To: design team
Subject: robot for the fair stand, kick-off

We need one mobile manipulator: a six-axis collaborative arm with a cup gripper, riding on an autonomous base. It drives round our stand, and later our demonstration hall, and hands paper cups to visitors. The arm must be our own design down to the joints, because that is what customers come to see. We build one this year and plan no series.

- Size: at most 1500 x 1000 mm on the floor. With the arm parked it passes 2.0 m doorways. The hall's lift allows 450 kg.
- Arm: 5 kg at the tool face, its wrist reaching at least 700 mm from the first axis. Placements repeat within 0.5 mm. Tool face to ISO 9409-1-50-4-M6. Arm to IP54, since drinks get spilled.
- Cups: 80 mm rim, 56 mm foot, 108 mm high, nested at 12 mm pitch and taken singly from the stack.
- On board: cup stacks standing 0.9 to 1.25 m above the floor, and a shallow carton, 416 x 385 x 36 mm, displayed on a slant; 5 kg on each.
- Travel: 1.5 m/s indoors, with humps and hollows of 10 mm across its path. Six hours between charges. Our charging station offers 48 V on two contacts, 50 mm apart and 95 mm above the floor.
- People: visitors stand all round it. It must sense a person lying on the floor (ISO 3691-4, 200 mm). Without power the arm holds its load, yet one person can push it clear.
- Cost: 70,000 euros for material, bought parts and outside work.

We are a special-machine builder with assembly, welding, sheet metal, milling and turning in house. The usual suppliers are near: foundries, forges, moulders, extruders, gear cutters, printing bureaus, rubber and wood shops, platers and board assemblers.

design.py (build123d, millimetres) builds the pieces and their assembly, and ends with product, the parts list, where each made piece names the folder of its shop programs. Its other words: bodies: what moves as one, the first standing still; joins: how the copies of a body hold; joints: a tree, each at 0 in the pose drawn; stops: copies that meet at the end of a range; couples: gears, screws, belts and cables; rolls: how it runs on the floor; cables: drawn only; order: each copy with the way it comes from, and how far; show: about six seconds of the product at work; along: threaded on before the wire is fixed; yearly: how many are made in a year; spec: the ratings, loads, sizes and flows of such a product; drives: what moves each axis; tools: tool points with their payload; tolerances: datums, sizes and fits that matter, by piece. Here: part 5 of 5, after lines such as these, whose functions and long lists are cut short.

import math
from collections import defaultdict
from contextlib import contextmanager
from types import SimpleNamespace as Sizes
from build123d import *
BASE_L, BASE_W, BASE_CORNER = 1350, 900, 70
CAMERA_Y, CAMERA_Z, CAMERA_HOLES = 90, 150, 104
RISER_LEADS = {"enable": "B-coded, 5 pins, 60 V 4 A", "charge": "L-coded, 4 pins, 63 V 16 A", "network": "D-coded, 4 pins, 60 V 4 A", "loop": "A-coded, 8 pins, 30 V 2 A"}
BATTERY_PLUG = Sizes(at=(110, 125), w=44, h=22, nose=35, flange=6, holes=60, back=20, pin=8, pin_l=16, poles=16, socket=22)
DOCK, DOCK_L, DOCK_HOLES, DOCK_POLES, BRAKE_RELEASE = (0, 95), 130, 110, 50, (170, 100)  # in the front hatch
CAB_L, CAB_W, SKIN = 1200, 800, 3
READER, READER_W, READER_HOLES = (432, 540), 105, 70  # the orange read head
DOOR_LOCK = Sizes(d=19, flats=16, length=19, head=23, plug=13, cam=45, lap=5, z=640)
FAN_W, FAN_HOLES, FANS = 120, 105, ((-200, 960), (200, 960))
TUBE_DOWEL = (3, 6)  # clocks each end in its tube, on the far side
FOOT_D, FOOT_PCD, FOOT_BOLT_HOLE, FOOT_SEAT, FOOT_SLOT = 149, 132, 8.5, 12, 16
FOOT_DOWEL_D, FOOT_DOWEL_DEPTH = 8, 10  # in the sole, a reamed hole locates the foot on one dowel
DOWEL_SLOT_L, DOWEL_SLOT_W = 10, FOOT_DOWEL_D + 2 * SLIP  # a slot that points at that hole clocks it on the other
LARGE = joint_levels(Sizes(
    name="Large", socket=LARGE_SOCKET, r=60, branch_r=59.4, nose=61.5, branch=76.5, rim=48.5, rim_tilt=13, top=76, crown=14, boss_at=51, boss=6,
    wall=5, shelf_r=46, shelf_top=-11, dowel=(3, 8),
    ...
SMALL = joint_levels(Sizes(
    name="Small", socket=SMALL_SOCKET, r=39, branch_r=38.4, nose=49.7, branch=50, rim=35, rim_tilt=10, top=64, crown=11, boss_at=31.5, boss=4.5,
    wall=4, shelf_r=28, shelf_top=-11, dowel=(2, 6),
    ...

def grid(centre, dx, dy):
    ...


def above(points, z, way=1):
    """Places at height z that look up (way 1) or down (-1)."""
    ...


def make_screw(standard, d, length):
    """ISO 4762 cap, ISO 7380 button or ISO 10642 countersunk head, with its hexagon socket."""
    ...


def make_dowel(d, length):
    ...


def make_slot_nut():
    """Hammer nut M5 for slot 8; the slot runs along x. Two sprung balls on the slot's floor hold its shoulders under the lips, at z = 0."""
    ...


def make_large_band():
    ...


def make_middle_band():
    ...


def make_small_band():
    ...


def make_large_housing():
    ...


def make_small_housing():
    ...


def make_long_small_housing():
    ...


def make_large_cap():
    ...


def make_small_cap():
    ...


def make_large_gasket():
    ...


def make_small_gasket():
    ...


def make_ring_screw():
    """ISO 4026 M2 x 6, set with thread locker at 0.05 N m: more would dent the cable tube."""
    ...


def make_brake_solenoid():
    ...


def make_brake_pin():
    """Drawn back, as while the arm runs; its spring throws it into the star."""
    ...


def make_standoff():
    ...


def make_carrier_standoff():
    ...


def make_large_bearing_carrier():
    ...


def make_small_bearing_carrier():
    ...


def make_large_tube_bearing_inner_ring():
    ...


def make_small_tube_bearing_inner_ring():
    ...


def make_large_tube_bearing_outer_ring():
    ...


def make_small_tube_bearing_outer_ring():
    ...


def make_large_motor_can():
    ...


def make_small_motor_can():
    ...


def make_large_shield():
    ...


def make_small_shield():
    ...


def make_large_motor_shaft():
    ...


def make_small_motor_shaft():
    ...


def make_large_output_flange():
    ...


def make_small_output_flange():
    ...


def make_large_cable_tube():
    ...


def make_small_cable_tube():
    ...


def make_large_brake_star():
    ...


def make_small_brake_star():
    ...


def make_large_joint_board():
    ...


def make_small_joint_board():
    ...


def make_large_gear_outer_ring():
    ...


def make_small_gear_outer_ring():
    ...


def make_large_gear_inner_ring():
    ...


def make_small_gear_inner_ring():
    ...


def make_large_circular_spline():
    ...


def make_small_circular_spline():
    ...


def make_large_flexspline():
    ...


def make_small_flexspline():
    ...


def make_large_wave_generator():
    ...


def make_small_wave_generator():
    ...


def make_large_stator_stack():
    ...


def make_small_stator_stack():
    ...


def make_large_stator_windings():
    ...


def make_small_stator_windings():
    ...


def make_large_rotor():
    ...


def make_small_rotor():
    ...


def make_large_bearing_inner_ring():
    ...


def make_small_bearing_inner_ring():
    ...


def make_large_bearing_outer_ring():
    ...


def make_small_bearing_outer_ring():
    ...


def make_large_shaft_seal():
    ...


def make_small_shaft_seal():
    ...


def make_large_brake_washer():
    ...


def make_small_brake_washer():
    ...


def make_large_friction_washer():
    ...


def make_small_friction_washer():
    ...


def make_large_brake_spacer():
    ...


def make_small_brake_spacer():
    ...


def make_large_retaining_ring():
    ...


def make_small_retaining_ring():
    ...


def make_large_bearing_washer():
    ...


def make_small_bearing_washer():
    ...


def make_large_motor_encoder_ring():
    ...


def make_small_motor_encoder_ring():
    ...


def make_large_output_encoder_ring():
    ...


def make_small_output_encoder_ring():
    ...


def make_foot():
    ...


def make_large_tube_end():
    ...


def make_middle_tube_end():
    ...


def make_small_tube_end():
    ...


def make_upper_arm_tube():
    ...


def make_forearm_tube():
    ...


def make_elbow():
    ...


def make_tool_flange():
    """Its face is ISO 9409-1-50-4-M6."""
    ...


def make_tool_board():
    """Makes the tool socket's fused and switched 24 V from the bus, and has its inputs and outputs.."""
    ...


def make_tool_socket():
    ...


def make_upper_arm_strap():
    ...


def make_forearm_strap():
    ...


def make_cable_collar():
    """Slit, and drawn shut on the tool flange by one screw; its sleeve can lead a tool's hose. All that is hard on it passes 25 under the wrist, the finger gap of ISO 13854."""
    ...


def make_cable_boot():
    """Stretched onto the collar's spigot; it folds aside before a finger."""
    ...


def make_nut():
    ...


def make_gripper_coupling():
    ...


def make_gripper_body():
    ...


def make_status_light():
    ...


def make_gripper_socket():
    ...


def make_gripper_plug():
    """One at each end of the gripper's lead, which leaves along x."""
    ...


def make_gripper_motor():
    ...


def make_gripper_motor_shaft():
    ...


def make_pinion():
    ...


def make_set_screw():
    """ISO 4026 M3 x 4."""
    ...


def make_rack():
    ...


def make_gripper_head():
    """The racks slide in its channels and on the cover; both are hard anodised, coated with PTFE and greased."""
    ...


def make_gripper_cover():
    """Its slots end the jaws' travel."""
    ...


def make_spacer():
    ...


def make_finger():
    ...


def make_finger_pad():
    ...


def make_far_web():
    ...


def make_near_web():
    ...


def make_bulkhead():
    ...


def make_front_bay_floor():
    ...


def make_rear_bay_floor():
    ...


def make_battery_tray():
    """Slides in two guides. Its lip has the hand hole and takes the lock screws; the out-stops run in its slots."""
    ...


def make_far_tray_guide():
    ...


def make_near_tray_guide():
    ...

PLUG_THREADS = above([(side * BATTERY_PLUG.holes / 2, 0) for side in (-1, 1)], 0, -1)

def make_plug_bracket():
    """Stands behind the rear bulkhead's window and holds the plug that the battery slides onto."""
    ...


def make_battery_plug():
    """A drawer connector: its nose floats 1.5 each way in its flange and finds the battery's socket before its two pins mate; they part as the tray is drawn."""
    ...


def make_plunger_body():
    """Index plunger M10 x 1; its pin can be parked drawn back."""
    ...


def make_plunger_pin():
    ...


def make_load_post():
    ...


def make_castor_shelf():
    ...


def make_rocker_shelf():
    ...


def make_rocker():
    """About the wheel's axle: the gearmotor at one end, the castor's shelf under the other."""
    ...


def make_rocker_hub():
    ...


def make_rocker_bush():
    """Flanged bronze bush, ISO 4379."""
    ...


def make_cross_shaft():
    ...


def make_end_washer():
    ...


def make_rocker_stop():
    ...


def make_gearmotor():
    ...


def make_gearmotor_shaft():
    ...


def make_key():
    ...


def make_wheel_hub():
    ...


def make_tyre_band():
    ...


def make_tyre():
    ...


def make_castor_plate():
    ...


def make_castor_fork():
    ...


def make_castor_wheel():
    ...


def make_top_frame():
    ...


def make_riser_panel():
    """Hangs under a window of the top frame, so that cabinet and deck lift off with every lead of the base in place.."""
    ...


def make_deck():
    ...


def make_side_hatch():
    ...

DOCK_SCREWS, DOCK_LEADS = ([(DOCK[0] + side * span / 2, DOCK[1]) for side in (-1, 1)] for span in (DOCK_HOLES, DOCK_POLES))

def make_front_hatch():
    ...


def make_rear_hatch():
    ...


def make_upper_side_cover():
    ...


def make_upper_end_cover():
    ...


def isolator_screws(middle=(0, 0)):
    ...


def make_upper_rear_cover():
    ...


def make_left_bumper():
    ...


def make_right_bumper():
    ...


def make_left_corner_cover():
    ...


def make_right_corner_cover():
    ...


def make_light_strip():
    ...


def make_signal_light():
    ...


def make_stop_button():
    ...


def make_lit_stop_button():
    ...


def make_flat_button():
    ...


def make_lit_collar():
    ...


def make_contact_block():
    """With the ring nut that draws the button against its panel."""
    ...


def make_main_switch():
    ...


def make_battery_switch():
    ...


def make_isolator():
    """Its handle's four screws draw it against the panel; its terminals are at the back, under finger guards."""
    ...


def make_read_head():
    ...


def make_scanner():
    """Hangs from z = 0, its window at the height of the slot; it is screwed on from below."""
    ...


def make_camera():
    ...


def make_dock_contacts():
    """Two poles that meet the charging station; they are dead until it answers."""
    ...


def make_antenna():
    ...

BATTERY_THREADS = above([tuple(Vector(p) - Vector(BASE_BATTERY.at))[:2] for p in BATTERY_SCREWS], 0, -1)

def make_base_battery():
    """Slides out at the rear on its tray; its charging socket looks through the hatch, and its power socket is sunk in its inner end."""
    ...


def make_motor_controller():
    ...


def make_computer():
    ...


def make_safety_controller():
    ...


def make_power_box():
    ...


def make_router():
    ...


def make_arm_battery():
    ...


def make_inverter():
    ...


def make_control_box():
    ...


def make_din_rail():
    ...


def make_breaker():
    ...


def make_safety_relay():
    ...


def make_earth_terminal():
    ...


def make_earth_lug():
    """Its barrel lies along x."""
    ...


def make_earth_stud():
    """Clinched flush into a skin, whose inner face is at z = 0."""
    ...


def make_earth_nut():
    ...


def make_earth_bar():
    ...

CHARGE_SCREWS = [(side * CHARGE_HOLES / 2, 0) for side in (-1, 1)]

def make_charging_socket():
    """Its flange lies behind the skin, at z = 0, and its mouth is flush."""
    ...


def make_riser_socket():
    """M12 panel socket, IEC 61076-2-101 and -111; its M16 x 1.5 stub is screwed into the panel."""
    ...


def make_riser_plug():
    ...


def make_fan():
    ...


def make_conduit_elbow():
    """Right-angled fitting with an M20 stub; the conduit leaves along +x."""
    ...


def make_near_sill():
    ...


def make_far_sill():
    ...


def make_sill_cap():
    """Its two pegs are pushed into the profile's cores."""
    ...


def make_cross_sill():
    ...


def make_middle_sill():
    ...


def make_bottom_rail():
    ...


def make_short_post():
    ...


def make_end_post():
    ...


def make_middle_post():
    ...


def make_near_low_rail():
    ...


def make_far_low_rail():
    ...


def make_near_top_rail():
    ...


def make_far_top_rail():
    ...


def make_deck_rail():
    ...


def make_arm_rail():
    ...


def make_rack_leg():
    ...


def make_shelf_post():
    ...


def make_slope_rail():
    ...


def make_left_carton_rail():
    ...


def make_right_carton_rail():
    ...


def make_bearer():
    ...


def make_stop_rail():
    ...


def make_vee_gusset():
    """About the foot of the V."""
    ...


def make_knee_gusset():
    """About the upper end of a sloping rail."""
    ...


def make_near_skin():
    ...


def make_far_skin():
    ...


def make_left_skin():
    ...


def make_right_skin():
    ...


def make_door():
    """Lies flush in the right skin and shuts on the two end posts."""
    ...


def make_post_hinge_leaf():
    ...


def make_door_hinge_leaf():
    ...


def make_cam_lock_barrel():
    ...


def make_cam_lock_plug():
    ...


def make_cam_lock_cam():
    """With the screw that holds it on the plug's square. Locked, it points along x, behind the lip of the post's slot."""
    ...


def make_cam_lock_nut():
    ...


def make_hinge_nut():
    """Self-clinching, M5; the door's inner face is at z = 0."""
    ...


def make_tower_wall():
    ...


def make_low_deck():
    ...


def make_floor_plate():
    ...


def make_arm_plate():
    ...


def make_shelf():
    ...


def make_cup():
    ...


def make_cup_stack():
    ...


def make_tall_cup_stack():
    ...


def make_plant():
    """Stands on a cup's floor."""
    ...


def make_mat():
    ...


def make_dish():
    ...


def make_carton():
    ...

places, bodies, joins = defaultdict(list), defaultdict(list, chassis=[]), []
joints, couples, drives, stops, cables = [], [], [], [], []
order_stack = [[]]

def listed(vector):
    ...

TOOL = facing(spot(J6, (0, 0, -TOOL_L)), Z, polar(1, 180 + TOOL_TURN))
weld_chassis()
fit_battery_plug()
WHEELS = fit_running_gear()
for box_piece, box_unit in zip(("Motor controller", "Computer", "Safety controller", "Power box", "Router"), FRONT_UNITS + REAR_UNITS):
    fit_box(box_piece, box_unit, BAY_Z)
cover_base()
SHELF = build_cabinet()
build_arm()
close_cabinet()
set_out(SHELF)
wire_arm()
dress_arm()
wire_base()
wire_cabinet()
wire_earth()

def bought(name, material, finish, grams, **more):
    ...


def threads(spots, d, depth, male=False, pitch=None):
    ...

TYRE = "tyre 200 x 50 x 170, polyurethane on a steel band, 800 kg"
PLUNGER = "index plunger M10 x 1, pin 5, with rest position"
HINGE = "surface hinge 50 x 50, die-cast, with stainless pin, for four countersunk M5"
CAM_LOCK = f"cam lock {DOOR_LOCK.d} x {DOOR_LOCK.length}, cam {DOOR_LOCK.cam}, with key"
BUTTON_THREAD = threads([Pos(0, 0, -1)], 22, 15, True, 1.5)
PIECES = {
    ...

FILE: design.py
    "Wheel key": bought("parallel key DIN 6885 A 8 x 7 x 32", "steel", "bright steel", 13),
    "Tyre band": bought(TYRE, "mild steel", "blackened steel", 640),
    "Tyre": bought(TYRE, "TPU", "#3b3b3b rubber", 430),
    "Rocker bush": bought("flanged bronze bush 25 x 32 x 30", "phosphor bronze", "bronze", 94),
    **{f"Riser {name} socket": bought(f"M12 panel socket, {coding}", "brass", "nickel", 21, threads=threads([Location()], 16, 15, True, 1.5) + threads([Pos(0, 0, 4)], 12, 9, pitch=1))
       for name, coding in RISER_LEADS.items()},
    **{f"Riser {name} plug": bought(f"M12 cable plug, moulded, {coding}", "TPU", "black plastic", 16, threads=threads([Pos(0, 0, 4)], 12, 8, True, 1)) for name, coding in RISER_LEADS.items()},
    "Battery plug": bought("blind-mate drawer connector, floating, two contact pins, 60 V 120 A", "PBT-GF30", "black plastic", 110, threads=threads(PLUG_THREADS, 4, BATTERY_PLUG.flange)),
    "Post hinge leaf": bought(HINGE, "zinc", "black paint", 48),
    "Door hinge leaf": bought(HINGE, "zinc", "black paint", 42),
    "Hinge nut": {"bought": "CLINCH M5"},
    "Cam lock barrel": bought(CAM_LOCK, "zinc", "chrome", 20, threads=threads([Location()], DOOR_LOCK.d, DOOR_LOCK.length, True, 1)),
    "Cam lock plug": bought(CAM_LOCK, "zinc", "zinc steel", 17),
    "Cam lock cam": bought(CAM_LOCK, "zinc steel", "zinc steel", 14),
    "Cam lock nut": bought(CAM_LOCK, "zinc steel", "zinc steel", 3.2, threads=threads([Pos(0, 0, 3)], DOOR_LOCK.d, 3, pitch=1)),
    "Charging socket": bought("panel charging socket, two poles, 24 V 30 A", "zinc", "black paint", 40, threads=threads(above(CHARGE_SCREWS, 0), 4, 6)),
    "Earth terminal": bought("earth terminal 4 mm2, clip-on", "PA6", "#9ac21e plastic", 25),
    "Earth bar": bought("earth bar, ten ways", "brass", "brass", 130),
    "Earth stud": bought("flush clinch stud M5 x 12", "stainless steel", "steel", 1.9, threads=threads([Pos(0, 0, 9)], 5, 9, True)),
    "Earth nut": {"bought": "ISO4032 M5"},
    "Sill cap": bought("end cap for profile 40 x 80", "PA6", "black plastic", 11),
    "Plunger body": bought(PLUNGER, "zinc steel", "zinc steel", 16, threads=threads([Location()], 10, 25, True, 1)),
    "Plunger pin": bought(PLUNGER, "steel", "black", 11),
    "Dock contacts": bought("charging contact plate, two poles, 48 V 40 A", "PA6", "black plastic", 110, threads=threads(above([(-DOCK_HOLES / 2, 0), (DOCK_HOLES / 2, 0)], 0, -1), 4, 7)),
    "Antenna": bought("wireless antenna, self-adhesive", "ABS", "black plastic", 6),
    "Reset button": bought("push button actuator 22 mm, flush, blue", "PC", "#1e50c8 plastic", 14, threads=BUTTON_THREAD),
    "Brake release": bought("latching push button actuator 22 mm, flush, yellow", "PC", "#e6c31e plastic", 14, threads=BUTTON_THREAD),
    "Earth lug": bought("ring terminal M5, toothed", "copper", "tin", 2),
    "Light strip": bought("LED strip with diffuser, self-adhesive, 24 V 8 W", "PC", "#1420ff plastic", 90),
    "Signal light": bought("LED signal light, self-adhesive, 24 V 1 W", "PC", "white plastic", 8),
    "Stop button": bought("emergency stop button 22 mm, 40 mm head, twist release", "PC", "#c0281e plastic", 30, threads=BUTTON_THREAD),
    "Lit stop button": bought("emergency stop button 22 mm, 30 mm head, twist release", "PC", "#c0281e plastic", 26, threads=BUTTON_THREAD),
    "Lit collar": bought("illuminated collar for stop buttons, amber, 24 V 1 W", "PC", "#ffb000 plastic", 20),
    "Main switch": bought("padlockable rotary handle 64 x 64", "PA6", "black plastic", 70),
    "Battery switch": bought("padlockable rotary handle 64 x 64, low", "PA6", "black plastic", 60),
    "Isolator": bought("switch-disconnector for door mounting, two poles, 60 V DC 100 A, with two early-break pilot contacts", "PA6", "grey plastic", 380,
                       threads=threads(above(isolator_screws(), -SKIN), 4, 10)),
    "Contact block": bought("contact block with ring nut 22 mm, 2 poles, 250 V 6 A", "PA6", "grey plastic", 35, threads=threads([Pos(0, 0, -SKIN)], 22, 14, pitch=1.5)),
    "Read head": bought("RFID read head, 24 V 3 W", "PA6", "#c8621c plastic", 160, threads=threads(above([(-READER_HOLES / 2, 0), (READER_HOLES / 2, 0)], 0, -1), 4, 7)),
    "Laser scanner": bought("safety laser scanner, 275 degrees, with Ethernet, 24 V 7 W", "aluminium", "black paint", 1150),
    "Depth camera": bought("depth camera, USB, 5 V 2 W", "aluminium", "black paint", 110, threads=threads(above([(-CAMERA_HOLES / 2, 0), (CAMERA_HOLES / 2, 0)], 0), 4, 9)),
    "Fan": bought("fan 120 x 25, 24 V 3 W", "PBT-GF30", "black plastic", 150, threads=threads(above(grid((0, 0), FAN_HOLES, FAN_HOLES), 0), 4, 25)),
    "Base battery": bought("lithium battery 48 V 40 Ah with management, protection, thermistor, fuse, drawer socket and charging socket", "aluminium", "#22508c paint", 20000,
                           threads=threads(BATTERY_THREADS, 5, 10)),
    "Motor controller": bought("two-channel servo controller 48 V, 2 x 40 A peak, with a separate supply for logic, encoder and brake outputs, and a brake release input", "aluminium", "black paint", 1100),
    "Computer": bought("fanless computer with gyroscope, 24 V 40 W", "aluminium", "grey paint", 1500),
    "Safety controller": bought("safety controller with speed monitor and Ethernet, 24 V 6 W", "PC", "#e6c31e plastic", 600),
    "Power box": bought("power distribution box: fuse 80 A, two contactors, unswitched outlet fused 5 A, dock relay, converter 48 V to 24 V 10 A, charger 24 V 15 A", "aluminium", "grey paint", 3200),
    "Router": bought("wireless router with five Ethernet ports, 24 V 6 W", "ABS", "white plastic", 300),
    "Control box": bought("arm control box 230 V, 48 V 12.5 A out, with safety board, two contactors and brake chopper", "steel", "#8d9092 paint", 12000),
    "Arm battery": bought("lithium battery 24 V 88 Ah with management, protection, thermistor, fuse 80 A and two switched charge inputs, fused 40 and 20 A", "ABS", "#d9c21e plastic", 19000),
    "Inverter": bought("sine inverter 24 V to 230 V 1000 W", "aluminium", "#22508c paint", 4500),
    "DIN rail": bought("top-hat rail 35 x 7.5 x 200", "zinc steel", "zinc steel", 66),
    "Breaker": bought("two-pole breaker with residual current trip, 230 V 6 A, clip-on", "PA6", "white plastic", 220),
    "Safety relay": bought("two-channel safety relay 24 V with delayed contacts and monitored reset, clip-on", "PA6", "#e6c31e plastic", 250),
    "Cup": bought("paper cup 300 ml", "card", "#c49a5e card", 9, prop=True),
    "Cup stack": bought("seven paper cups", "card", "#c49a5e card", 63, prop=True),
    "Tall cup stack": bought("eleven paper cups", "card", "#c49a5e card", 99, prop=True),
    "Plant": bought("small potted plant", "wood", "#3f6b35 plastic", 150, prop=True),
    "Mat": bought("round table mat", "cork", "#4a3426 cork", 30, prop=True),
    "Dish": bought("bamboo dish", "bamboo", "bamboo", 60, prop=True),
    "Carton": bought("shallow carton", "card", "#b49a62 card", 130, prop=True),
    **{name: {"bought": name.partition(" ")[2]} for name in places if name.startswith("Screw ")},
}


def copies(piece, part):
    return [at * part for at in places[piece]]


SET_DOWN = {"shoulder": -15.2, "elbow": 54.7, "wrist 1": 39.4}

if __name__ == "__main__":
    assembly = Compound(children=[
        *copies("Front bay floor", make_front_bay_floor()),  # Front bay floor
        *copies("Far web", make_far_web()),  # Far web
        *copies("Near web", make_near_web()),  # Near web
        *copies("Rear bay floor", make_rear_bay_floor()),  # Rear bay floor
        *copies("Far tray guide", make_far_tray_guide()),  # Far tray guide
        *copies("Near tray guide", make_near_tray_guide()),  # Near tray guide
        *copies("Bulkhead", make_bulkhead()),  # Bulkhead
        *copies("Load post", make_load_post()),  # Load post
        *copies("Castor shelf", make_castor_shelf()),  # Castor shelf
        *copies("Plug bracket", make_plug_bracket()),  # Plug bracket
        *copies("Battery plug", make_battery_plug()),  # Battery plug
        *copies("Rocker", make_rocker()),  # Rocker
        *copies("Rocker hub", make_rocker_hub()),  # Rocker hub
        *copies("Rocker shelf", make_rocker_shelf()),  # Rocker shelf
        *copies("Rocker bush", make_rocker_bush()),  # Rocker bush
        *copies("Wheel gearmotor", make_gearmotor()),  # Wheel gearmotor
        *copies("Wheel gearmotor shaft", make_gearmotor_shaft()),  # Wheel gearmotor shaft
        *copies("Screw ISO4762 M8x30", make_screw("ISO4762", 8, 30)),  # Screw ISO4762 M8x30
        *copies("Wheel key", make_key()),  # Wheel key
        *copies("Wheel hub", make_wheel_hub()),  # Wheel hub
        *copies("Tyre band", make_tyre_band()),  # Tyre band
        *copies("Tyre", make_tyre()),  # Tyre
        *copies("End washer", make_end_washer()),  # End washer
        *copies("Screw ISO4762 M8x20", make_screw("ISO4762", 8, 20)),  # Screw ISO4762 M8x20
        *copies("Cross shaft", make_cross_shaft()),  # Cross shaft
        *copies("Rocker stop", make_rocker_stop()),  # Rocker stop
        *copies("Screw ISO4762 M8x16", make_screw("ISO4762", 8, 16)),  # Screw ISO4762 M8x16
        *copies("Castor plate", make_castor_plate()),  # Castor plate
        *copies("Castor fork", make_castor_fork()),  # Castor fork
        *copies("Castor wheel", make_castor_wheel()),  # Castor wheel
        *copies("Screw ISO4762 M8x12", make_screw("ISO4762", 8, 12)),  # Screw ISO4762 M8x12
        *copies("Motor controller", make_motor_controller()),  # Motor controller
        *copies("Screw ISO7380 M5x8", make_screw("ISO7380", 5, 8)),  # Screw ISO7380 M5x8
        *copies("Computer", make_computer()),  # Computer
        *copies("Safety controller", make_safety_controller()),  # Safety controller
        *copies("Power box", make_power_box()),  # Power box
        *copies("Router", make_router()),  # Router
        *copies("Top frame", make_top_frame()),  # Top frame
        *copies("Laser scanner", make_scanner()),  # Laser scanner
        *copies("Screw ISO4762 M5x20", make_screw("ISO4762", 5, 20)),  # Screw ISO4762 M5x20
        *copies("Stop button", make_stop_button()),  # Stop button
        *copies("Left corner cover", make_left_corner_cover()),  # Left corner cover
        *copies("Signal light", make_signal_light()),  # Signal light
        *copies("Contact block", make_contact_block()),  # Contact block
        *copies("Right corner cover", make_right_corner_cover()),  # Right corner cover
        *copies("Antenna", make_antenna()),  # Antenna
        *copies("Upper side cover", make_upper_side_cover()),  # Upper side cover
        *copies("Upper end cover", make_upper_end_cover()),  # Upper end cover
        *copies("Upper rear cover", make_upper_rear_cover()),  # Upper rear cover
        *copies("Battery switch", make_battery_switch()),  # Battery switch
        *copies("Isolator", make_isolator()),  # Isolator
        *copies("Screw ISO7380 M5x12", make_screw("ISO7380", 5, 12)),  # Screw ISO7380 M5x12
        *copies("Screw ISO4762 M10x30", make_screw("ISO4762", 10, 30)),  # Screw ISO4762 M10x30
        *copies("Base battery", make_base_battery()),  # Base battery
        *copies("Battery tray", make_battery_tray()),  # Battery tray
        *copies("Screw ISO10642 M5x12", make_screw("ISO10642", 5, 12)),  # Screw ISO10642 M5x12
        *copies("Plunger body", make_plunger_body()),  # Plunger body
        *copies("Plunger pin", make_plunger_pin()),  # Plunger pin
        *copies("Side hatch", make_side_hatch()),  # Side hatch
        *copies("Light strip", make_light_strip()),  # Light strip
        *copies("Front hatch", make_front_hatch()),  # Front hatch
        *copies("Depth camera", make_camera()),  # Depth camera
        *copies("Dock contacts", make_dock_contacts()),  # Dock contacts
        *copies("Brake release", make_flat_button()),  # Brake release
        *copies("Screw ISO7380 M4x10", make_screw("ISO7380", 4, 10)),  # Screw ISO7380 M4x10
        *copies("Left bumper", make_left_bumper()),  # Left bumper
        *copies("Right bumper", make_right_bumper()),  # Right bumper
        *copies("Rear hatch", make_rear_hatch()),  # Rear hatch
        *copies("Screw ISO7380 M5x10", make_screw("ISO7380", 5, 10)),  # Screw ISO7380 M5x10
        *copies("Deck", make_deck()),  # Deck
        *copies("Riser panel", make_riser_panel()),  # Riser panel
        *copies("Riser enable socket", make_riser_socket()),  # Riser enable socket
        *copies("Riser charge socket", make_riser_socket()),  # Riser charge socket
        *copies("Riser network socket", make_riser_socket()),  # Riser network socket
        *copies("Riser loop socket", make_riser_socket()),  # Riser loop socket
        *copies("Riser enable plug", make_riser_plug()),  # Riser enable plug
        *copies("Riser charge plug", make_riser_plug()),  # Riser charge plug
        *copies("Riser network plug", make_riser_plug()),  # Riser network plug
        *copies("Riser loop plug", make_riser_plug()),  # Riser loop plug
        *copies("Screw ISO10642 M5x16", make_screw("ISO10642", 5, 16)),  # Screw ISO10642 M5x16
        *copies("Near sill", make_near_sill()),  # Near sill
        *copies("Cross sill", make_cross_sill()),  # Cross sill
        *copies("Middle sill", make_middle_sill()),  # Middle sill
        *copies("Far sill", make_far_sill()),  # Far sill
        *copies("Sill cap", make_sill_cap()),  # Sill cap
        *copies("Screw ISO4762 M8x50", make_screw("ISO4762", 8, 50)),  # Screw ISO4762 M8x50
        *copies("Bottom rail", make_bottom_rail()),  # Bottom rail
        *copies("Short post", make_short_post()),  # Short post
        *copies("Middle post", make_middle_post()),  # Middle post
        *copies("End post", make_end_post()),  # End post
        *copies("Screw ISO4762 M8x90", make_screw("ISO4762", 8, 90)),  # Screw ISO4762 M8x90
        *copies("Near low rail", make_near_low_rail()),  # Near low rail
        *copies("Far low rail", make_far_low_rail()),  # Far low rail
        *copies("Deck rail", make_deck_rail()),  # Deck rail
        *copies("Near top rail", make_near_top_rail()),  # Near top rail
        *copies("Far top rail", make_far_top_rail()),  # Far top rail
        *copies("Arm rail", make_arm_rail()),  # Arm rail
        *copies("Screw ISO4762 M8x40", make_screw("ISO4762", 8, 40)),  # Screw ISO4762 M8x40
        *copies("Slot nut", make_slot_nut()),  # Slot nut
        *copies("Low deck", make_low_deck()),  # Low deck
        *copies("Tower wall", make_tower_wall()),  # Tower wall
        *copies("Rack leg", make_rack_leg()),  # Rack leg
        *copies("Shelf post", make_shelf_post()),  # Shelf post
        *copies("Stop rail", make_stop_rail()),  # Stop rail
        *copies("Vee gusset", make_vee_gusset()),  # Vee gusset
        *copies("Screw ISO10642 M8x30", make_screw("ISO10642", 8, 30)),  # Screw ISO10642 M8x30
        *copies("Left carton rail", make_left_carton_rail()),  # Left carton rail
        *copies("Screw ISO7380 M5x16", make_screw("ISO7380", 5, 16)),  # Screw ISO7380 M5x16
        *copies("Slope rail", make_slope_rail()),  # Slope rail
        *copies("Right carton rail", make_right_carton_rail()),  # Right carton rail
        *copies("Bearer", make_bearer()),  # Bearer
        *copies("Knee gusset", make_knee_gusset()),  # Knee gusset
        *copies("Shelf", make_shelf()),  # Shelf
        *copies("Screw ISO10642 M8x35", make_screw("ISO10642", 8, 35)),  # Screw ISO10642 M8x35
        *copies("Floor plate", make_floor_plate()),  # Floor plate
        *copies("Control box", make_control_box()),  # Control box
        *copies("Arm battery", make_arm_battery()),  # Arm battery
        *copies("Inverter", make_inverter()),  # Inverter
        *copies("DIN rail", make_din_rail()),  # DIN rail
        *copies("Screw ISO7380 M5x6", make_screw("ISO7380", 5, 6)),  # Screw ISO7380 M5x6
        *copies("Breaker", make_breaker()),  # Breaker
        *copies("Safety relay", make_safety_relay()),  # Safety relay
        *copies("Earth terminal", make_earth_terminal()),  # Earth terminal
        *copies("Earth lug", make_earth_lug()),  # Earth lug
        *copies("Earth stud", make_earth_stud()),  # Earth stud
        *copies("Earth nut", make_earth_nut()),  # Earth nut
        *copies("Earth bar", make_earth_bar()),  # Earth bar
        *copies("Arm plate", make_arm_plate()),  # Arm plate
        *copies("Screw ISO7380 M5x25", make_screw("ISO7380", 5, 25)),  # Screw ISO7380 M5x25
        *copies("Conduit elbow", make_conduit_elbow()),  # Conduit elbow
        *copies("Foot dowel", make_dowel(8, 20)),  # Foot dowel
        *copies("Foot", make_foot()),  # Foot
        *copies("Screw ISO4762 M8x25", make_screw("ISO4762", 8, 25)),  # Screw ISO4762 M8x25
        *copies("Large housing", make_large_housing()),  # Large housing
        *copies("Large motor can", make_large_motor_can()),  # Large motor can
        *copies("Large can dowel", make_dowel(*LARGE.dowel)),  # Large can dowel
        *copies("Large bearing washer", make_large_bearing_washer()),  # Large bearing washer
        *copies("Large bearing outer ring", make_large_bearing_outer_ring()),  # Large bearing outer ring
        *copies("Large bearing inner ring", make_large_bearing_inner_ring()),  # Large bearing inner ring
        *copies("Large stator stack", make_large_stator_stack()),  # Large stator stack
        *copies("Large stator windings", make_large_stator_windings()),  # Large stator windings
        *copies("Large motor shaft", make_large_motor_shaft()),  # Large motor shaft
        *copies("Large rotor", make_large_rotor()),  # Large rotor
        *copies("Large shield", make_large_shield()),  # Large shield
        *copies("Large gear outer ring", make_large_gear_outer_ring()),  # Large gear outer ring
        *copies("Large flexspline", make_large_flexspline()),  # Large flexspline
        *copies("Large wave generator", make_large_wave_generator()),  # Large wave generator
        *copies("Large gear inner ring", make_large_gear_inner_ring()),  # Large gear inner ring
        *copies("Large circular spline", make_large_circular_spline()),  # Large circular spline
        *copies("Screw ISO4762 M4x40", make_screw("ISO4762", 4, 40)),  # Screw ISO4762 M4x40
        *copies("Large output flange", make_large_output_flange()),  # Large output flange
        *copies("Large shaft seal", make_large_shaft_seal()),  # Large shaft seal
        *copies("Large cable tube", make_large_cable_tube()),  # Large cable tube
        *copies("Screw ISO4762 M4x25", make_screw("ISO4762", 4, 25)),  # Screw ISO4762 M4x25
        *copies("Large brake spacer", make_large_brake_spacer()),  # Large brake spacer
        *copies("Large friction washer", make_large_friction_washer()),  # Large friction washer
        *copies("Large brake star", make_large_brake_star()),  # Large brake star
        *copies("Large brake washer", make_large_brake_washer()),  # Large brake washer
        *copies("Large retaining ring", make_large_retaining_ring()),  # Large retaining ring
        *copies("Large motor encoder ring", make_large_motor_encoder_ring()),  # Large motor encoder ring
        *copies("Brake solenoid", make_brake_solenoid()),  # Brake solenoid
        *copies("Brake pin", make_brake_pin()),  # Brake pin
        *copies("Screw ISO4762 M2x6", make_screw("ISO4762", 2, 6)),  # Screw ISO4762 M2x6
        *copies("Standoff", make_standoff()),  # Standoff
        *copies("Large joint board", make_large_joint_board()),  # Large joint board
        *copies("Carrier standoff", make_carrier_standoff()),  # Carrier standoff
        *copies("Large output encoder ring", make_large_output_encoder_ring()),  # Large output encoder ring
        *copies("Ring screw", make_ring_screw()),  # Ring screw
        *copies("Large bearing carrier", make_large_bearing_carrier()),  # Large bearing carrier
        *copies("Large tube bearing outer ring", make_large_tube_bearing_outer_ring()),  # Large tube bearing outer ring
        *copies("Large tube bearing inner ring", make_large_tube_bearing_inner_ring()),  # Large tube bearing inner ring
        *copies("Screw ISO4762 M3x10", make_screw("ISO4762", 3, 10)),  # Screw ISO4762 M3x10
        *copies("Large gasket", make_large_gasket()),  # Large gasket
        *copies("Large cap", make_large_cap()),  # Large cap
        *copies("Screw ISO4762 M3x12", make_screw("ISO4762", 3, 12)),  # Screw ISO4762 M3x12
        *copies("Screw ISO10642 M4x12", make_screw("ISO10642", 4, 12)),  # Screw ISO10642 M4x12
        *copies("Large band", make_large_band()),  # Large band
        *copies("Upper arm tube", make_upper_arm_tube()),  # Upper arm tube
        *copies("Large tube end", make_large_tube_end()),  # Large tube end
        *copies("Tube dowel", make_dowel(*TUBE_DOWEL)),  # Tube dowel
        *copies("Elbow", make_elbow()),  # Elbow
        *copies("Forearm tube", make_forearm_tube()),  # Forearm tube
        *copies("Middle tube end", make_middle_tube_end()),  # Middle tube end
        *copies("Small tube end", make_small_tube_end()),  # Small tube end
        *copies("Middle band", make_middle_band()),  # Middle band
        *copies("Small housing", make_small_housing()),  # Small housing
        *copies("Small motor can", make_small_motor_can()),  # Small motor can
        *copies("Small can dowel", make_dowel(*SMALL.dowel)),  # Small can dowel
        *copies("Small bearing washer", make_small_bearing_washer()),  # Small bearing washer
        *copies("Small bearing outer ring", make_small_bearing_outer_ring()),  # Small bearing outer ring
        *copies("Small bearing inner ring", make_small_bearing_inner_ring()),  # Small bearing inner ring
        *copies("Small stator stack", make_small_stator_stack()),  # Small stator stack
        *copies("Small stator windings", make_small_stator_windings()),  # Small stator windings
        *copies("Small motor shaft", make_small_motor_shaft()),  # Small motor shaft
        *copies("Small rotor", make_small_rotor()),  # Small rotor
        *copies("Small shield", make_small_shield()),  # Small shield
        *copies("Small gear outer ring", make_small_gear_outer_ring()),  # Small gear outer ring
        *copies("Small flexspline", make_small_flexspline()),  # Small flexspline
        *copies("Small wave generator", make_small_wave_generator()),  # Small wave generator
        *copies("Small gear inner ring", make_small_gear_inner_ring()),  # Small gear inner ring
        *copies("Small circular spline", make_small_circular_spline()),  # Small circular spline
        *copies("Screw ISO4762 M3x30", make_screw("ISO4762", 3, 30)),  # Screw ISO4762 M3x30
        *copies("Small output flange", make_small_output_flange()),  # Small output flange
        *copies("Small shaft seal", make_small_shaft_seal()),  # Small shaft seal
        *copies("Small cable tube", make_small_cable_tube()),  # Small cable tube
        *copies("Screw ISO4762 M3x20", make_screw("ISO4762", 3, 20)),  # Screw ISO4762 M3x20
        *copies("Small brake spacer", make_small_brake_spacer()),  # Small brake spacer
        *copies("Small friction washer", make_small_friction_washer()),  # Small friction washer
        *copies("Small brake star", make_small_brake_star()),  # Small brake star
        *copies("Small brake washer", make_small_brake_washer()),  # Small brake washer
        *copies("Small retaining ring", make_small_retaining_ring()),  # Small retaining ring
        *copies("Small motor encoder ring", make_small_motor_encoder_ring()),  # Small motor encoder ring
        *copies("Small joint board", make_small_joint_board()),  # Small joint board
        *copies("Small output encoder ring", make_small_output_encoder_ring()),  # Small output encoder ring
        *copies("Small bearing carrier", make_small_bearing_carrier()),  # Small bearing carrier
        *copies("Small tube bearing outer ring", make_small_tube_bearing_outer_ring()),  # Small tube bearing outer ring
        *copies("Small tube bearing inner ring", make_small_tube_bearing_inner_ring()),  # Small tube bearing inner ring
        *copies("Small gasket", make_small_gasket()),  # Small gasket
        *copies("Small cap", make_small_cap()),  # Small cap
        *copies("Long small housing", make_long_small_housing()),  # Long small housing
        *copies("Screw ISO10642 M3x10", make_screw("ISO10642", 3, 10)),  # Screw ISO10642 M3x10
        *copies("Small band", make_small_band()),  # Small band
        *copies("Tool flange", make_tool_flange()),  # Tool flange
        *copies("Tool board", make_tool_board()),  # Tool board
        *copies("Cable collar", make_cable_collar()),  # Cable collar
        *copies("Cable boot", make_cable_boot()),  # Cable boot
        *copies("Nut", make_nut()),  # Nut
        *copies("Screw ISO4762 M4x20", make_screw("ISO4762", 4, 20)),  # Screw ISO4762 M4x20
        *copies("Tool socket", make_tool_socket()),  # Tool socket
        *copies("Tool dowel", make_dowel(6, 12)),  # Tool dowel
        *copies("Gripper coupling", make_gripper_coupling()),  # Gripper coupling
        *copies("Screw ISO4762 M6x16", make_screw("ISO4762", 6, 16)),  # Screw ISO4762 M6x16
        *copies("Gripper body", make_gripper_body()),  # Gripper body
        *copies("Status light", make_status_light()),  # Status light
        *copies("Gripper socket", make_gripper_socket()),  # Gripper socket
        *copies("Gripper plug", make_gripper_plug()),  # Gripper plug
        *copies("Gripper motor", make_gripper_motor()),  # Gripper motor
        *copies("Gripper motor shaft", make_gripper_motor_shaft()),  # Gripper motor shaft
        *copies("Pinion", make_pinion()),  # Pinion
        *copies("Set screw", make_set_screw()),  # Set screw
        *copies("Gripper head", make_gripper_head()),  # Gripper head
        *copies("Rack", make_rack()),  # Rack
        *copies("Gripper cover", make_gripper_cover()),  # Gripper cover
        *copies("Spacer", make_spacer()),  # Spacer
        *copies("Finger", make_finger()),  # Finger
        *copies("Screw ISO4762 M3x25", make_screw("ISO4762", 3, 25)),  # Screw ISO4762 M3x25
        *copies("Finger pad", make_finger_pad()),  # Finger pad
        *copies("Upper arm strap", make_upper_arm_strap()),  # Upper arm strap
        *copies("Forearm strap", make_forearm_strap()),  # Forearm strap
        *copies("Near skin", make_near_skin()),  # Near skin
        *copies("Lit collar", make_lit_collar()),  # Lit collar
        *copies("Lit stop button", make_lit_stop_button()),  # Lit stop button
        *copies("Read head", make_read_head()),  # Read head
        *copies("Screw ISO7380 M4x8", make_screw("ISO7380", 4, 8)),  # Screw ISO7380 M4x8
        *copies("Far skin", make_far_skin()),  # Far skin
        *copies("Reset button", make_flat_button()),  # Reset button
        *copies("Charging socket", make_charging_socket()),  # Charging socket
        *copies("Left skin", make_left_skin()),  # Left skin
        *copies("Main switch", make_main_switch()),  # Main switch
        *copies("Right skin", make_right_skin()),  # Right skin
        *copies("Fan", make_fan()),  # Fan
        *copies("Screw ISO7380 M4x12", make_screw("ISO7380", 4, 12)),  # Screw ISO7380 M4x12
        *copies("Door", make_door()),  # Door
        *copies("Door hinge leaf", make_door_hinge_leaf()),  # Door hinge leaf
        *copies("Post hinge leaf", make_post_hinge_leaf()),  # Post hinge leaf
        *copies("Hinge nut", make_hinge_nut()),  # Hinge nut
        *copies("Cam lock barrel", make_cam_lock_barrel()),  # Cam lock barrel
        *copies("Cam lock plug", make_cam_lock_plug()),  # Cam lock plug
        *copies("Cam lock cam", make_cam_lock_cam()),  # Cam lock cam
        *copies("Cam lock nut", make_cam_lock_nut()),  # Cam lock nut
        *copies("Cup", make_cup()),  # Cup
        *copies("Plant", make_plant()),  # Plant
        *copies("Tall cup stack", make_tall_cup_stack()),  # Tall cup stack
        *copies("Cup stack", make_cup_stack()),  # Cup stack
        *copies("Dish", make_dish()),  # Dish
        *copies("Mat", make_mat()),  # Mat
        *copies("Carton", make_carton()),  # Carton
    ])

product = {
    "name": "Mobile manipulator: six-axis collaborative arm on an autonomous base",
    "yearly": 1,
    "pieces": PIECES,
    "bodies": bodies,
    "joins": joins,
    "joints": joints,
    "stops": stops,
    "couples": couples,
    "drives": drives,
    "tools": [{"on": "Tool flange-1", "at": listed(TOOL.position), "payload_kg": 5}],
    "rolls": {"along": [1, 0, 0], "wheels": WHEELS},

    # Supply rails
    #   48 V, 80 A   base battery with its fuse, drawer plug, battery switch, power box (fuse, two contactors), the motor controller's bridges; two 8 mm leads each time
    #   48 V, 5 A    power box, by a fuse of its own ahead of the contactors: 5 mm to the motor controller's logic, encoder and brake outputs, which outlast every stop
    #   48 V, 40 A   dock contacts, two 8 mm leads under the front scanner's field to the power box, whose relay leaves them dead off the station
    #   24 V, 10 A   converter in the power box: computer (6 mm), safety controller and scanners (7 mm), router (4 mm), rear lights and far strip (3 mm)
    #   24 V, 15 A   charger in the power box, while docked: 7 mm, by the riser's L-coded plug to the arm battery's 20 A input
    #   24 V, 80 A   arm battery with its fuse, main switch, inverter, two 8 mm leads each time; two more from the charging socket in the far skin to its 40 A input
    #   230 V, 6 A   inverter, breaker, control box (8 mm, with earth)
    #   earth        4 mm: inverter, terminal, earth bar on the floor plate; from the bar to the frame, the arm plate, the door and each of the six skins
    #   48 V, 12.5 A control box, up the arm's bus (5 mm) from board to board, with RS-485; past the elbow's 5 A fuse 3.5 mm, 0.5 mm2
    #   24 V, 1.5 A  converter on the tool board, switched by its controller, with a fuse before it and one of 1.5 A after it: tool socket, and from there the gripper (0.6 A, 1.2 A peak)
    #   24 V, 2 A    control box: fans, read head, safety relay, lit collars
    # Loads and inputs
    #   main switch                               parts both poles of the arm battery, and takes a padlock; its pilot contacts open first, and stop inverter and power box, 5 mm each
    #   battery switch in the upper rear cover    parts both poles of the base battery, and takes a padlock
    #   riser, between base and cabinet           four M12 plugs, each coded differently: enable (5 mm), charging (7 mm), Ethernet (5 mm), stop loop (6 mm)
    #   wheel motors, their brakes and encoders   motor controller, 2 x 40 A peak, one 10 mm hybrid cable each; CAN (5 mm) from the computer;
    #                                             it passes both encoders on to the safety controller (5 mm), which picks the scanners' fields by speed
    #   brake release in the front hatch          one pole to the motor controller, 5 mm: it opens the wheel brakes from the 5 A feed, after a stop and with the main switch off too;
    #                                             the other to the safety controller, 5 mm, which keeps the contactors open while the button is latched
    #   joint motors                              three-phase bridge on the joint's own board (large 13 A, 17 A peak; small 3.5 A peak), three wires and a plug;
    #                                             the board reads current both ways, bus voltage and its temperature; the control box's chopper takes what braking returns
    #   joint brakes                              low-side switch on that board, 1.6 mm lead and plug; the pin locks when the current drops
    #   motor and output encoders                 vernier Hall chips on the two faces of that board, no cable; the board keeps the count of whole turns in flash
    #   gripper motor, encoder, brake and light   driver in the gearmotor, 5 mm lead with two angled M8 plugs from the tool socket; two 1.2 mm leads to the light
    #   tool socket                               tool board, 3.5 mm: 24 V, two inputs, two outputs and an RS-485 of its own
    #   scanners, four stop buttons on the base   safety controller, 6 and 5 mm; it drops the contactors, and the wheel brakes close
    #   two lit stop buttons on the cabinet       safety relay, 5 mm; it is looped with the safety controller (6 mm) and stops the arm (6 mm) in category 1:
    #                                             the joints brake under power, and 0.5 s later the contactors cut bus and gripper and the pins drop
    #   their collars                             2 mm from each button's contact block
    #   arm inside the deck's outline             two-channel safe output of the control box, on two cores of the stop loop's 6 mm leads and riser plug, to the safety controller;
    #                                             without it the safety controller stops the base above 0.3 m/s
    #   reset button in the far skin              safety relay, 5 mm; nothing starts again after a stop until it is pressed
    #   cameras, front lights and near strip      computer, 4 and 3 mm
    #   Ethernet, 5 mm                            router to computer, control box, safety controller and both scanners; 3 mm to its antenna behind a corner cover
    #   fans, read head                           control box, 3 and 5 mm
    # The bare arm has two whole turns in each joint. While the conduit is on, the controller keeps the base within 180 degrees of the pose; no outside cable limits a wrist.
    # While the collar is on, it keeps wrist 3 out of 110 to 225 degrees from the pose as long as wrist 2 is between 25 and 155, where the sleeve would meet the first wrist
    "cables": cables,
    "order": order_stack[0],
    "show": [
        {"move": {"roll": 350}, "seconds": 1.2},
        {"move": {"base": 53.6, "shoulder": -22.3, "elbow": 33.6, "wrist 1": 11.2, "wrist 2": -25, "wrist 3": 90}, "seconds": 1.2},
        {"move": {**SET_DOWN, "wrist 2": 0}, "seconds": 0.8},
        {"move": {"jaw": -18}, "seconds": 0.4},
        {"move": {"shoulder": -19.2, "elbow": 48.8, "wrist 1": 29.6, "cup": 70}, "seconds": 0.5},
        {"move": {**SET_DOWN, "cup": 0}, "seconds": 0.5},
        {"move": {"jaw": 0}, "seconds": 0.3},
        {"move": {"shoulder": -22.3, "elbow": 33.6, "wrist 1": 11.2}, "seconds": 0.5},
        {"move": {"base": 0, "shoulder": 0, "elbow": 0, "wrist 1": 0, "wrist 3": 0, "roll": 0}, "seconds": 1.3},
    ],
    # The foot is measured from its sole, its dowel hole and one flank of its dowel slot; the other flank is held so that an m6 dowel always enters.
    "tolerances": {"Foot": {"datums": [[0, FOOT_PCD / 2, 0], [-FOOT_PCD / 2, 0, FOOT_DOWEL_DEPTH / 2], [FOOT_PCD / 2, -DOWEL_SLOT_W / 2, FOOT_DOWEL_DEPTH / 2]],
                            "features": [{"at": [FOOT_PCD / 2, DOWEL_SLOT_W / 2, FOOT_DOWEL_DEPTH / 2], "place": 0.02}]}},
    "spec": {"size": [BASE_L, BASE_W, None], "grams": 375000, "volts": 48, "mates": [["Tool flange-1", "PCD 50"]]},
}
